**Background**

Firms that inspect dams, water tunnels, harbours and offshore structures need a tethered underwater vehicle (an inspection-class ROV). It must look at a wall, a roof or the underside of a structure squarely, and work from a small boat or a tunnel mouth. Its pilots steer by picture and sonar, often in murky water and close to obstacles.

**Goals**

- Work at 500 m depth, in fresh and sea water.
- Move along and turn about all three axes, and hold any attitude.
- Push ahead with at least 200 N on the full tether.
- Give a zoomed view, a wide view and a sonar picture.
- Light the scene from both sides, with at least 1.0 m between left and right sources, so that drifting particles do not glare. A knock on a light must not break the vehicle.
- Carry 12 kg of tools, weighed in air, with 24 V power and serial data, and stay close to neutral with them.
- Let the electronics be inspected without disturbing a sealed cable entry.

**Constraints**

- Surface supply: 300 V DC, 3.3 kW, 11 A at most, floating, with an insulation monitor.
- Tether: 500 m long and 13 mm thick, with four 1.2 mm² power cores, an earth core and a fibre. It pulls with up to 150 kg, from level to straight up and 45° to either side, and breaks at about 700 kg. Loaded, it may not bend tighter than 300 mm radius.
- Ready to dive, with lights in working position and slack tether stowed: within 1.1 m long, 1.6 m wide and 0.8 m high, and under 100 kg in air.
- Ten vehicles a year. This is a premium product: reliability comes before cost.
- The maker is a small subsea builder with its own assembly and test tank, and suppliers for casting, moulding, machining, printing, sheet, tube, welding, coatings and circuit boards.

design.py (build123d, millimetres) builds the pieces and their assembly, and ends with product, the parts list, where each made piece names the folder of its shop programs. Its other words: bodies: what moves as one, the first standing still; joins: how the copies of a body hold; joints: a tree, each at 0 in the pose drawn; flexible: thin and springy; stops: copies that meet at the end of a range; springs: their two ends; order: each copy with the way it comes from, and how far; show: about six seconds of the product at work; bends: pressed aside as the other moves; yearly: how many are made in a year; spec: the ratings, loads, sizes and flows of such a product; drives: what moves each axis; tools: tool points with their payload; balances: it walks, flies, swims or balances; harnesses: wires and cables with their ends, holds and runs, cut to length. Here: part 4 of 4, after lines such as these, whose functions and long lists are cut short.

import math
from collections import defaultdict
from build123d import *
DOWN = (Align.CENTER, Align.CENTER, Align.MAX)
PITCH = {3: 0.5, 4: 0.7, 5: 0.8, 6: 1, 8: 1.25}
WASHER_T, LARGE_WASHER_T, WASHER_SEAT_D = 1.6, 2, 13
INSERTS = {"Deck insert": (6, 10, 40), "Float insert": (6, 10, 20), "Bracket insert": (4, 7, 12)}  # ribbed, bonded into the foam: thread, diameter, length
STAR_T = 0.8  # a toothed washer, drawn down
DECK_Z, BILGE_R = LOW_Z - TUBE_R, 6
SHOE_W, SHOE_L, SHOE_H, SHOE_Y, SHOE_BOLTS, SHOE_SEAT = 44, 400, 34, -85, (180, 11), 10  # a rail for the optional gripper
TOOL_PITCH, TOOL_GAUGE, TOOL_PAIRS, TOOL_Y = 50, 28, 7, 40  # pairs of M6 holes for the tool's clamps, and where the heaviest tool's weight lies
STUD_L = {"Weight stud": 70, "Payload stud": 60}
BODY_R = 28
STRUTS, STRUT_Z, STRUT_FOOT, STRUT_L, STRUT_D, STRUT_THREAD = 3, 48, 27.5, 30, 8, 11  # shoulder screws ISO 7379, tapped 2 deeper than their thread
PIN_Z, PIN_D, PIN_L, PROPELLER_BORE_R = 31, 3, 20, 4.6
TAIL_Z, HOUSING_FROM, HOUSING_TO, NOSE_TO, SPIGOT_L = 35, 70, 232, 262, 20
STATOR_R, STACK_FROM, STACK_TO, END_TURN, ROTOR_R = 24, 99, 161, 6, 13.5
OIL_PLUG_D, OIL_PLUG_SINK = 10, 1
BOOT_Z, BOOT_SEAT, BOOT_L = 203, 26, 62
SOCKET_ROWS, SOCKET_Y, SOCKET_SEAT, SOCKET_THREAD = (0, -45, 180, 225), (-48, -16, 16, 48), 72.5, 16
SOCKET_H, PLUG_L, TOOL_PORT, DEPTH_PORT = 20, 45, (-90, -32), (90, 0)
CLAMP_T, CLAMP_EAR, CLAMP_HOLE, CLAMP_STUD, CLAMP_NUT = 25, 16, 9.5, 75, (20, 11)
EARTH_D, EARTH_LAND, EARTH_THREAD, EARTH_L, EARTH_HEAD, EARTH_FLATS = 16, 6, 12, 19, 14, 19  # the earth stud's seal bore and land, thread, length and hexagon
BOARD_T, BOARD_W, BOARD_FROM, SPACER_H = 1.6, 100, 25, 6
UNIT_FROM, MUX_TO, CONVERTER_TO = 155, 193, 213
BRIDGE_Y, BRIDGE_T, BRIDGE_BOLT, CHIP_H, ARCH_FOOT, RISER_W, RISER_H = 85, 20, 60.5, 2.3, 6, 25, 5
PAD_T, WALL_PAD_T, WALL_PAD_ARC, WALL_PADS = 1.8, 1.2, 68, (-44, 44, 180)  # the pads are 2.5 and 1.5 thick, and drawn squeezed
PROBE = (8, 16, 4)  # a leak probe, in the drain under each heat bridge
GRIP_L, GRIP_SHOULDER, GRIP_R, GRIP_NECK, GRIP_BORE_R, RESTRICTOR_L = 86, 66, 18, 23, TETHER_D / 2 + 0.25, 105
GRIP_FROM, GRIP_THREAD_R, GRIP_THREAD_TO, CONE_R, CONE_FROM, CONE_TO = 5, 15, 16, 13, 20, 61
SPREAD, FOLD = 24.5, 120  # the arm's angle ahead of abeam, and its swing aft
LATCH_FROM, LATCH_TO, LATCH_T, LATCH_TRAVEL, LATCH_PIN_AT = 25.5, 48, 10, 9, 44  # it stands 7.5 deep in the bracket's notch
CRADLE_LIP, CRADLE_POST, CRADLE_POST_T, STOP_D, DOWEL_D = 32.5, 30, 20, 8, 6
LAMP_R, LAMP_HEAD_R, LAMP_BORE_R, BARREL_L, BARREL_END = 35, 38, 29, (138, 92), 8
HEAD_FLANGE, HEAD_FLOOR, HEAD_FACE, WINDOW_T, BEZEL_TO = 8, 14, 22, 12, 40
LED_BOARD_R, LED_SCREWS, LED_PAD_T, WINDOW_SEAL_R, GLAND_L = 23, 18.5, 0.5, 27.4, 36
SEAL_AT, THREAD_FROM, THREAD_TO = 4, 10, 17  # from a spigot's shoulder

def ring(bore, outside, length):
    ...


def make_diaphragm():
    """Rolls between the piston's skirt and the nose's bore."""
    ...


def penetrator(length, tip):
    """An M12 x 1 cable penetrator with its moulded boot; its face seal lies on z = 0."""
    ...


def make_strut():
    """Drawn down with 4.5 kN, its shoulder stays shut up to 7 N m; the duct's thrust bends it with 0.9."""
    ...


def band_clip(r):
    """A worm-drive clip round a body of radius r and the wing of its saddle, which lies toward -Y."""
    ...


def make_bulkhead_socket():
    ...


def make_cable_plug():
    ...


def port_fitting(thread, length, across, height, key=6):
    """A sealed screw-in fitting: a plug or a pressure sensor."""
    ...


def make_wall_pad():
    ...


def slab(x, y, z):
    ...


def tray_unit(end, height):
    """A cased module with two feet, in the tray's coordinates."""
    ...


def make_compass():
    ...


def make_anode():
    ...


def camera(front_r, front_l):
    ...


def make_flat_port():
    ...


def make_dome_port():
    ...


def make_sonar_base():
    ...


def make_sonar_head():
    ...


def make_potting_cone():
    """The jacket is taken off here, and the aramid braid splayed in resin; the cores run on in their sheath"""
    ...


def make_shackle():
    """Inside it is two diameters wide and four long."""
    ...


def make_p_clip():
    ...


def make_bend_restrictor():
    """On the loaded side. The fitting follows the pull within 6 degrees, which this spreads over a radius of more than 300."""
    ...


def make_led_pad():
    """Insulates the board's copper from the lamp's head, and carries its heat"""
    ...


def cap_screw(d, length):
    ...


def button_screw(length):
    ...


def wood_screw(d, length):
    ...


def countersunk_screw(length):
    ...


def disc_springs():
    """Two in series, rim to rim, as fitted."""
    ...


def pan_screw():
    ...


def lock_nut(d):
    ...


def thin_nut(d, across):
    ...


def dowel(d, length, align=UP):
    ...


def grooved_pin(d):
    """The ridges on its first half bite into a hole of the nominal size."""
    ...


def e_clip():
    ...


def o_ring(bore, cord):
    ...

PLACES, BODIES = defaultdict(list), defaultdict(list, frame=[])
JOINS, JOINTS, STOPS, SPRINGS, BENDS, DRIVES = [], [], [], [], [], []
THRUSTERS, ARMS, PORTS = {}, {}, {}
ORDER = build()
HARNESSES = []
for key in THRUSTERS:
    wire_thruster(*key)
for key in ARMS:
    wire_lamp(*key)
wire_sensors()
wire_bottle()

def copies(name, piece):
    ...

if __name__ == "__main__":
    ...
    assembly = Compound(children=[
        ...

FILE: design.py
        *copies("Diaphragm", make_diaphragm()),  # Diaphragm
        *copies("Thruster boot", penetrator(BOOT_L, 11)),  # Thruster boot
        *copies("Lamp penetrator", penetrator(GLAND_L, 9)),  # Lamp penetrator
        *copies("Duct strut", make_strut()),  # Duct strut
        *copies("Thruster clip", band_clip(BODY_R)),  # Thruster clip
        *copies("Lamp clip", band_clip(LAMP_R)),  # Lamp clip
        *copies("Bulkhead socket", make_bulkhead_socket()),  # Bulkhead socket
        *copies("Cable plug", make_cable_plug()),  # Cable plug
        *copies("Dummy plug", make_cable_plug()),  # Dummy plug
        *copies("Depth sensor", port_fitting(SOCKET_THREAD, 16, 23, 9)),  # Depth sensor
        *copies("Vent plug", port_fitting(12, 12, 20, 5)),  # Vent plug
        *copies("Oil plug", port_fitting(6, 6, OIL_PLUG_D, 3, 3)),  # Oil plug
        *copies("Converter", tray_unit(CONVERTER_TO, 20)),  # Converter
        *copies("Multiplexer", tray_unit(MUX_TO, 32)),  # Multiplexer
        *copies("Attitude sensor", make_compass()),  # Attitude sensor
        *copies("Leak probe", slab(*PROBE)),  # Leak probe
        *copies("Thermal pad", slab(BOARD_W - 6, BRIDGE_T, PAD_T)),  # Thermal pad
        *copies("Board pad", slab(BOARD_W, RISER_W + 4, SPACER_H - RISER_H)),  # Board pad
        *copies("LED pad", make_led_pad()),  # LED pad
        *copies("Wall pad", make_wall_pad()),  # Wall pad
        *copies("Board spacer", ring(3.2, 6, SPACER_H)),  # Board spacer
        *copies("Anode", make_anode()),  # Anode
        *copies("Zoom camera", camera(42, 30)),  # Zoom camera
        *copies("Flat port", make_flat_port()),  # Flat port
        *copies("Dome camera", camera(50, 14)),  # Dome camera
        *copies("Dome port", make_dome_port()),  # Dome port
        *copies("Sonar base", make_sonar_base()),  # Sonar base
        *copies("Sonar head", make_sonar_head()),  # Sonar head
        *copies("P-clip", make_p_clip()),  # P-clip
        *copies("Shackle", make_shackle()),  # Shackle
        *copies("Bend restrictor", make_bend_restrictor()),  # Bend restrictor
        *copies("Potting cone", make_potting_cone()),  # Potting cone
        *copies("Float insert", ring(*INSERTS["Float insert"])),  # Float insert
        *copies("Deck insert", ring(*INSERTS["Deck insert"])),  # Deck insert
        *copies("Bracket insert", ring(*INSERTS["Bracket insert"])),  # Bracket insert
        *copies("Tail O-ring", o_ring(48, 2)),  # Tail O-ring
        *copies("Lamp O-ring", o_ring(58, 2)),  # Lamp O-ring
        *copies("Window O-ring", o_ring(53, 2)),  # Window O-ring
        *copies("Bottle O-ring", o_ring(135, 3)),  # Bottle O-ring
        *copies("Stud O-ring", o_ring(13.5, 1.5)),  # Stud O-ring
        *copies("Earth lead screw", cap_screw(4, 8)),  # Earth lead screw
        *copies("E-clip", e_clip()),  # E-clip
        *copies("Earth screw", cap_screw(8, 10)),  # Earth screw
        *copies("Weight stud", dowel(6, STUD_L["Weight stud"], DOWN)),  # Weight stud
        *copies("Payload stud", dowel(6, STUD_L["Payload stud"], DOWN)),  # Payload stud
        *copies("Bottle stud", dowel(8, CLAMP_STUD, DOWN)),  # Bottle stud
        *copies("Stop pin", grooved_pin(STOP_D)),  # Stop pin
        *copies("Tie rod", dowel(8, 220, DOWN)),  # Tie rod
        *copies("Drive pin", dowel(PIN_D, PIN_L)),  # Drive pin
        *copies("Latch pin", dowel(PIN_D, PIN_L)),  # Latch pin
        *copies("Hook dowel", grooved_pin(DOWEL_D)),  # Hook dowel
        *copies("Screw M3x6", cap_screw(3, 6)),  # Screw M3x6
        *copies("Screw M3x8", cap_screw(3, 8)),  # Screw M3x8
        *copies("Screw M3x12", cap_screw(3, 12)),  # Screw M3x12
        *copies("Screw M3x20", cap_screw(3, 20)),  # Screw M3x20
        *copies("Screw M4x10", cap_screw(4, 10)),  # Screw M4x10
        *copies("Screw M4x16", cap_screw(4, 16)),  # Screw M4x16
        *copies("Screw M6x16", cap_screw(6, 16)),  # Screw M6x16
        *copies("Screw M6x20", cap_screw(6, 20)),  # Screw M6x20
        *copies("Screw M6x25", cap_screw(6, 25)),  # Screw M6x25
        *copies("Screw M6x55", cap_screw(6, 55)),  # Screw M6x55
        *copies("Screw M6x65", cap_screw(6, 65)),  # Screw M6x65
        *copies("Screw M8x25", cap_screw(8, 25)),  # Screw M8x25
        *copies("Screw M8x50", cap_screw(8, 50)),  # Screw M8x50
        *copies("Screw M8x90", cap_screw(8, 90)),  # Screw M8x90
        *copies("Screw M8x100", cap_screw(8, 100)),  # Screw M8x100
        *copies("Screw M10x55", cap_screw(10, 55)),  # Screw M10x55
        *copies("Button screw M4x8", button_screw(8)),  # Button screw M4x8
        *copies("Button screw M4x10", button_screw(10)),  # Button screw M4x10
        *copies("Foam screw 4x25", wood_screw(4, 25)),  # Foam screw 4x25
        *copies("Foam screw 5x30", wood_screw(5, 30)),  # Foam screw 5x30
        *copies("Pan screw", pan_screw()),  # Pan screw
        *copies("Countersunk screw M6x16", countersunk_screw(16)),  # Countersunk screw M6x16
        *copies("Lock nut M6", lock_nut(6)),  # Lock nut M6
        *copies("Lock nut M8", lock_nut(8)),  # Lock nut M8
        *copies("Lock nut M10", lock_nut(10)),  # Lock nut M10
        *copies("Grip nut", thin_nut(20, 30)),  # Grip nut
        *copies("Toothed washer M4", ring(4.3, 8, STAR_T)),  # Toothed washer M4
        *copies("Washer M6", ring(6.4, 12, WASHER_T)),  # Washer M6
        *copies("Washer M8", ring(8.4, 16, WASHER_T)),  # Washer M8
        *copies("Large washer M6", ring(6.4, 18, WASHER_T)),  # Large washer M6
        *copies("Large washer M8", ring(8.4, 24, 2)),  # Large washer M8
        *copies("Disc springs", disc_springs()),  # Disc springs
    ])

ALU, STAINLESS, ACETAL = "aluminium 6061-T6", "stainless steel 316", "acetal (POM)"
POLISHED, STEEL, SILVER, ANODISED, BLUE = "polished stainless steel", "stainless steel", "aluminium", "black anodised", "#2f7aa8 anodised"
YELLOW, DARK, BLACK, RED, RUBBER = "#e6d80a paint", "#2b2d30 paint", "black plastic", "#c0201c plastic", "black rubber"
MOTOR = "frameless brushless motor 48 x 62, 300 V, 750 W, 1.5 N m at 4200 rpm, Hall sensors"
ZOOM_CAMERA, DOME_CAMERA = "subsea zoom camera, zoom and focus by RS-485, 24 V 8 W, 1000 m", "subsea wide-angle camera with dome port, 24 V 10 W, 1000 m"
SONAR = "scanning sonar 700 kHz, RS-485, 24 V 4 W, 750 m"


def thread(male, d, pitch, start, end):
    return {"male": male, "d": d, "pitch": pitch, "from": [0, 0, start], "to": [0, 0, end]}


def spigot_thread(r, z, s):
    return thread(True, 2 * r + 2, 1, z + s * THREAD_TO, z + s * (THREAD_FROM + 0.5))


def socket_thread(r, z, s):
    return thread(False, 2 * r + 2, 1, z + s * THREAD_FROM, z + s * THREAD_TO)


def made(folder, material, finish, *threads):
    return {"folder": folder, "material": material, "finish": finish, **({"threads": threads} if threads else {})}


def bought(name, finish, grams, material, *threads):
    return {"bought": name, "finish": finish, "grams": grams, "material": material, **({"threads": threads} if threads else {})}


def insert(piece, grams):
    size, _, length = INSERTS[piece]
    return bought(f"ribbed bond-in threaded insert M{size} x {length}, stainless A4", STEEL, grams, STAINLESS, thread(False, size, PITCH[size], length, 0))


def a4(name):
    return {"bought": name, "finish": STEEL, "material": STAINLESS}


def thrust(level, sign):
    """Two turns of four propellers, each the way that `sign` gives its corner."""
    return {f"{t['name']} propeller": 720 * sign(sx, sy) * (1 if t["hand"] == "right" else -1) for (at, sx, sy), t in THRUSTERS.items() if at == level}


def every(kind, value):
    return {joint["name"]: value for joint in JOINTS if joint["name"].endswith(kind)}


product = {
    "name": "Inspection ROV with eight vectored thrusters",
    "yearly": 10,
    "pieces": {
        "Hoop half": made("hoop_half", STAINLESS, POLISHED),
        "Post": made("post", STAINLESS, POLISHED),
        "Side rail": made("side_rail", STAINLESS, POLISHED),
        "Stringer": made("stringer", STAINLESS, POLISHED),
        "Stringer boss": made("stringer_boss", STAINLESS, POLISHED),
        "Lifting loop": made("lifting_loop", STAINLESS, POLISHED),
        "Loop gusset": made("loop_gusset", STAINLESS, POLISHED),
        "Thruster bracket": made("thruster_bracket", STAINLESS, POLISHED),
        "Post rib": made("post_rib", STAINLESS, POLISHED),
        "Hoop rib": made("hoop_rib", STAINLESS, POLISHED),
        "Float tab": made("float_tab", STAINLESS, POLISHED),
        "Bar lug": made("bar_lug", STAINLESS, POLISHED),
        "Upper float": made("upper_float", "foam", YELLOW),
        "Lower float": made("lower_float", "foam", YELLOW),
        "Deck block port": made("deck_block_port", "foam", YELLOW),
        "Deck block starboard": made("deck_block_starboard", "foam", YELLOW),
        "Arm float": made("arm_float", "foam", YELLOW),
        "Side runner": made("side_runner", "HDPE", BLACK),
        "Keel runner": made("keel_runner", "HDPE", BLACK),
        "Tool shoe": made("tool_shoe", ACETAL, BLACK),
        "Trim plate": made("trim_plate", STAINLESS, DARK),
        "Stern weight": made("stern_weight", STAINLESS, DARK),
        "Payload weight": made("stern_weight", STAINLESS, DARK),
        "Trim bracket": made("trim_bracket", ALU, SILVER),
        "Well cover": made("well_cover", ACETAL, BLACK),
        "Float sleeve": made("float_sleeve", STAINLESS, STEEL),
        "Thruster housing": made("thruster_housing", ALU, ANODISED, socket_thread(STATOR_R, HOUSING_FROM, 1)),
        "Thruster tail": made("thruster_tail", ALU, ANODISED, spigot_thread(STATOR_R, HOUSING_FROM, 1)),
        "Thruster nose": made("thruster_nose", ALU, ANODISED),
        "Bearing carrier": made("bearing_carrier", ALU, SILVER),
        "Thruster shaft": made("thruster_shaft", STAINLESS, STEEL),
        "Compensator piston": made("compensator_piston", ACETAL, "white plastic"),
        "Compensator spring": made("compensator_spring", STAINLESS, STEEL),
        "Duct": made("duct", ACETAL, BLACK),
        "Propeller right": made("propeller_right", "PA12", RED),
        "Propeller left": made("propeller_left", "PA12", RED),
        "Thruster saddle": made("thruster_saddle", ACETAL, BLACK),
        "Pedestal": made("pedestal", ALU, ANODISED),
        "Bottle hub": made("bottle_hub", ALU, SILVER),
        "Bottle tube": made("bottle_tube", ALU, SILVER),
        "Bottle cap": made("bottle_cap", ALU, SILVER),
        "Earth stud": made("earth_stud", STAINLESS, STEEL, thread(True, EARTH_THREAD, 1, -EARTH_L, -EARTH_LAND - 2)),
        "Bottle saddle": made("bottle_saddle", ACETAL, BLACK),
        "Bottle band": made("bottle_band", ACETAL, BLACK),
        "Board tray": made("board_tray", "aluminium 5052-H32", SILVER),
        "Heat bridge": made("heat_bridge", ALU, SILVER),
        "Bridge arch": made("bridge_arch", ALU, SILVER),
        "Heat riser": made("heat_riser", ALU, SILVER),
        "Drive board": made("drive_board", "FR4", "green"),
        "Control board": made("control_board", "FR4", "green"),
        "Power board": made("power_board", "FR4", "green"),
        "LED board": made("led_board", "FR4", "white"),
        "Camera bar": made("camera_bar", STAINLESS, POLISHED),
        "Camera saddle": made("camera_saddle", ALU, ANODISED),
        "Camera clamp": made("camera_clamp", ALU, ANODISED),
        "Guard ring": made("guard_ring", STAINLESS, POLISHED),
        "Guard bow inner": made("guard_bow_inner", STAINLESS, POLISHED),
        "Guard bow outer": made("guard_bow_outer", STAINLESS, POLISHED),
        "Tether grip": made("tether_grip", ALU, BLUE, thread(False, 2 * GRIP_THREAD_R, 1, GRIP_FROM, GRIP_THREAD_TO), thread(True, 20, 1.5, GRIP_L, GRIP_SHOULDER + 3.5)),
        "Grip neck": made("grip_neck", ALU, ANODISED, thread(True, 20, 1.5, -GRIP_NECK, -3.5), thread(True, 2 * GRIP_THREAD_R, 1, GRIP_THREAD_TO, GRIP_FROM + 2.5)),
        "Tether eye": made("tether_eye", STAINLESS, STEEL),
        "Tether bail": made("tether_bail", STAINLESS, STEEL),
        "Root bracket": made("root_bracket", ALU, ANODISED),
        "Post cap": made("post_cap", ALU, ANODISED),
        "Lamp arm": made("lamp_arm", ALU, ANODISED),
        "Arm hook": made("arm_hook", ALU, ANODISED),
        "Pivot bush": made("pivot_bush", ACETAL, BLACK),
        "Arm latch": made("arm_latch", STAINLESS, STEEL),
        "Spring anchor": made("spring_anchor", STAINLESS, STEEL),
        "Guide rod": made("guide_rod", STAINLESS, STEEL),
        "Detent spring": made("detent_spring", STAINLESS, STEEL),
        "Lamp cradle": made("lamp_cradle", ACETAL, BLACK),
        "Lamp barrel long": made("lamp_barrel_long", ALU, ANODISED, socket_thread(LAMP_BORE_R, BARREL_L[0], -1)),
        "Lamp barrel short": made("lamp_barrel_short", ALU, ANODISED, socket_thread(LAMP_BORE_R, BARREL_L[1], -1)),
        "Lamp head": made("lamp_head", ALU, ANODISED, spigot_thread(LAMP_BORE_R, 0, -1), thread(True, 2 * LAMP_R, 1, HEAD_FACE, HEAD_FLANGE + 2.5)),
        "Lamp window": made("lamp_window", "acrylic", "clear"),
        "Lamp bezel": made("lamp_bezel", ACETAL, BLACK, thread(False, 2 * LAMP_R, 1, HEAD_FLANGE, HEAD_FACE - 0.5)),
        "Motor stator": bought(MOTOR, "copper", 640, "copper windings on laminated steel"),
        "Motor rotor": bought(MOTOR, "nickel", 225, "steel ring with neodymium magnets"),
        "Bearing inner ring": {"bought": "BEARING 6000"},
        "Bearing outer ring": {"bought": "BEARING 6000"},
        "Shaft seal": bought("rotary shaft seal 10 x 22 x 7, pressure type for 5 bar, with a dirt lip, FKM", RUBBER, 5, "rubber"),
        "Diaphragm": bought("rolling diaphragm 38 x 33 x 20 with a beaded flange, fabric-reinforced NBR", RUBBER, 3, "rubber NBR"),
        "Thruster boot": bought("subsea cable penetrator M12 x 1 with free-turning nut, moulded boot and face seal, 8 solder cups and earth to its body, 600 V", BLACK, 35, "stainless steel and polyurethane", thread(True, 12, 1, 0, -6)),
        "Lamp penetrator": bought("subsea cable penetrator M12 x 1 with moulded boot and face seal, 2 cores, anodised", BLACK, 14, "aluminium and polyurethane", thread(True, 12, 1, 0, -6)),
        "Duct strut": bought("shoulder screw 8 x 30, M6, ISO 7379, stainless A4", STEEL, 19, STAINLESS, thread(True, 6, 1, -STRUT_L - 2.6, -STRUT_L - STRUT_THREAD)),
        "Thruster clip": {**bought("worm-drive hose clip DIN 3017 50-70, stainless A4", STEEL, 24, STAINLESS), "flexible": True},
        "Lamp clip": {**bought("worm-drive hose clip DIN 3017 70-90, stainless A4", STEEL, 27, STAINLESS), "flexible": True},
        "Bulkhead socket": bought("subsea bulkhead connector M16 x 1.5 with face seal and earth contact to its body, 600 V", STEEL, 45, STAINLESS, thread(True, SOCKET_THREAD, 1.5, 0, -16), thread(True, 15.5, 1.5, SOCKET_H, 10)),
        "Cable plug": bought("subsea cable plug with locking sleeve, 600 V", BLACK, 30, "acetal and polyurethane", thread(False, 15.5, 1.5, -10, 0)),
        "Dummy plug": bought("subsea dummy plug with locking sleeve", BLACK, 30, "acetal and polyurethane", thread(False, 15.5, 1.5, -10, 0)),
        "Depth sensor": bought("pressure sensor 100 bar, I2C, 3.3 V, M16 x 1.5 with face seal", STEEL, 45, STAINLESS, thread(True, SOCKET_THREAD, 1.5, 0, -16)),
        "Vent plug": bought("screw plug M12 x 1 with face seal, stainless A4", STEEL, 22, STAINLESS, thread(True, 12, 1, 0, -12)),
        "Oil plug": bought("screw plug M6 with face seal, stainless A4", STEEL, 3, STAINLESS, thread(True, 6, 1, 0, -6)),
        "Converter": bought("isolated DC-DC converter 180-375 V to 24 V, 250 W, chassis mount", "black plastic", 160, "aluminium"),
        "Multiplexer": bought("single-mode fibre multiplexer, 2 video and 3 RS-485 channels, 24 V 5 W", SILVER, 110, "aluminium"),
        "Attitude sensor": bought("attitude and heading sensor: gyro, accelerometer and magnetometer, I2C, 3.3 V 0.15 W", RED, 12, "aluminium"),
        "Leak probe": bought("sponge-tipped leak probe with leads, self-adhesive, 3.3 V", "white plastic", 1, "FR4"),
        "Thermal pad": bought("soft thermal gap pad 2.5 mm, 3 W/mK", "grey rubber", 12, "silicone"),
        "Board pad": bought("insulating thermal gap pad 1.25 mm, glass-reinforced, 5 W/mK, 5 kV", "grey rubber", 10, "silicone"),
        "LED pad": bought("die-cut insulating thermal pad 0.5 mm, glass-reinforced, 3 W/mK, 4 kV", "grey rubber", 2, "silicone"),
        "Wall pad": bought("thermal gap pad 1.5 mm with a sliding film on one face, 3 W/mK", "grey rubber", 7, "silicone"),
        "Board spacer": bought("spacer sleeve 3.2 x 6 x 6, polyamide", "white plastic", 0.2, "PA6"),
        "Anode": bought("zinc disc anode 30 x 15", "zinc", 65, "zinc"),
        "Zoom camera": bought(ZOOM_CAMERA, ANODISED, 1150, "aluminium"),
        "Flat port": bought(ZOOM_CAMERA, "clear", 55, "glass"),
        "Dome camera": bought(DOME_CAMERA, ANODISED, 1300, "aluminium"),
        "Dome port": bought(DOME_CAMERA, "clear", 140, "glass"),
        "Sonar base": bought(SONAR, BLUE, 240, "aluminium"),
        "Sonar head": bought(SONAR, "#12343c plastic", 110, "polyurethane"),
        "P-clip": bought("rubber-lined P-clip DIN 3016, 13 x 15, stainless A4", RUBBER, 9, STAINLESS),
        "Shackle": bought("bolt-type D shackle 10 mm, stainless A4", STEEL, 105, STAINLESS),
        "Bend restrictor": bought("bend restrictor for 13 mm cable, with moulded-in stainless nut M20 x 1.5", "#2f7aa8 plastic", 80, "stainless steel and polyurethane", thread(False, 20, 1.5, 0, 22)),
        "Potting cone": bought("epoxy socketing resin", "grey plastic", 12, "epoxy resin"),
        "Float insert": insert("Float insert", 8),
        "Deck insert": insert("Deck insert", 16),
        "Bracket insert": insert("Bracket insert", 2.5),
        "Tail O-ring": {"bought": "ORING 48x2", "material": "rubber NBR"},
        "Lamp O-ring": {"bought": "ORING 58x2", "material": "rubber NBR"},

        "Window O-ring": {"bought": "ORING 53x2", "material": "rubber NBR"},
        "Bottle O-ring": {"bought": "ORING 135x3", "material": "rubber NBR"},
        "Stud O-ring": {"bought": "ORING 13.5x1.5", "material": "rubber NBR"},
        "Earth lead screw": a4("ISO4762 M4x8"),
        "E-clip": a4("DIN6799 5"),
        "Earth screw": a4("ISO4762 M8x10"),
        "Weight stud": a4("ROD M6x70"),
        "Payload stud": a4("ROD M6x60"),
        "Bottle stud": a4("ROD M8x75"),
        "Stop pin": bought("half-length grooved pin 8 x 24, ISO 8741, stainless A4", STEEL, 9, STAINLESS),
        "Tie rod": a4("ROD M8x220"),
        "Drive pin": a4("ISO2338 3x20"),
        "Latch pin": a4("ISO2338 3x20"),
        "Hook dowel": bought("half-length grooved pin 6 x 24, ISO 8741, stainless A4", STEEL, 5, STAINLESS),
        "Screw M3x6": a4("ISO4762 M3x6"),
        "Screw M3x8": a4("ISO4762 M3x8"),
        "Screw M3x12": a4("ISO4762 M3x12"),
        "Screw M3x20": a4("ISO4762 M3x20"),
        "Screw M4x10": a4("ISO4762 M4x10"),
        "Screw M4x16": a4("ISO4762 M4x16"),
        "Screw M6x16": a4("ISO4762 M6x16"),
        "Screw M6x20": a4("ISO4762 M6x20"),
        "Screw M6x25": a4("ISO4762 M6x25"),
        "Screw M6x55": a4("ISO4762 M6x55"),
        "Screw M6x65": a4("ISO4762 M6x65"),
        "Screw M8x25": a4("ISO4762 M8x25"),
        "Screw M8x50": a4("ISO4762 M8x50"),
        "Screw M8x90": a4("ISO4762 M8x90"),
        "Screw M8x100": a4("ISO4762 M8x100"),
        "Screw M10x55": a4("ISO4762 M10x55"),
        "Button screw M4x8": a4("ISO7380 M4x8"),
        "Button screw M4x10": a4("ISO7380 M4x10"),
        "Foam screw 4x25": a4("WOOD 4x25"),
        "Foam screw 5x30": a4("WOOD 5x30"),
        "Pan screw": a4("TAPPING 4.2x25"),
        "Countersunk screw M6x16": a4("ISO10642 M6x16"),
        "Lock nut M6": a4("ISO7040 M6"),
        "Lock nut M8": a4("ISO7040 M8"),
        "Lock nut M10": a4("ISO7040 M10"),
        "Grip nut": a4("ISO4035 M20x1.5"),
        "Toothed washer M4": bought("serrated lock washer M4, DIN 6798 A, stainless A4", STEEL, 0.2, STAINLESS),
        "Washer M6": a4("ISO7089 M6"),
        "Washer M8": a4("ISO7089 M8"),
        "Large washer M6": bought("large washer M6, ISO 7093, stainless A4", STEEL, 3, STAINLESS),
        "Large washer M8": bought("large washer M8, ISO 7093, stainless A4", STEEL, 6, STAINLESS),
        "Disc springs": bought("two disc springs 20 x 8.2 x 1 in series, DIN 2093, stainless", STEEL, 4, "stainless spring steel 301"),
    },
    "bodies": BODIES,
    "joins": JOINS,
    "joints": JOINTS,
    "stops": STOPS,
    "springs": SPRINGS,
    "bends": BENDS,
    "drives": DRIVES,
    # In air. As solid aluminium it weighs 7.4 kg in the sea, as do the six weights and eight trim plates that come off for it
    "tools": [{"on": "Tool shoe-1", "at": [0, TOOL_Y, DECK_Z + SHOE_H], "payload_kg": 12}],
    "balances": True,
    "harnesses": HARNESSES,
    "order": ORDER,
    "show": [{"move": every("lamp", -35), "seconds": 0.6},  # on deck the lamps are aimed by hand
             {"move": every("lamp", 10), "seconds": 0.6},
             {"light": True, "seconds": 0.3},
             {"move": {**thrust("upper", lambda sx, sy: 1), **thrust("lower", lambda sx, sy: 1), "tether shackle": 60}, "seconds": 1.5, "steady": True},
             {"move": {**thrust("upper", lambda sx, sy: 1 + sx), **thrust("lower", lambda sx, sy: 1 + sx), "tether eye": 25}, "seconds": 1.2},
             {"move": {**thrust("upper", lambda sx, sy: sx), **thrust("lower", lambda sx, sy: sx), "tether shackle": 0, "tether eye": 0}, "seconds": 1.2},
             {"light": False, "seconds": 0.2},
             {"move": every("latch", LATCH_TRAVEL), "seconds": 0.3},  # on deck the arms are unlatched and folded by hand
             {"move": every("arm", FOLD), "seconds": 1.2},
             {"move": every("latch", 0), "seconds": 0.3}],
    "spec": {"grams": 70000 + 8800, "volts": 300, "watts": 3300},
}
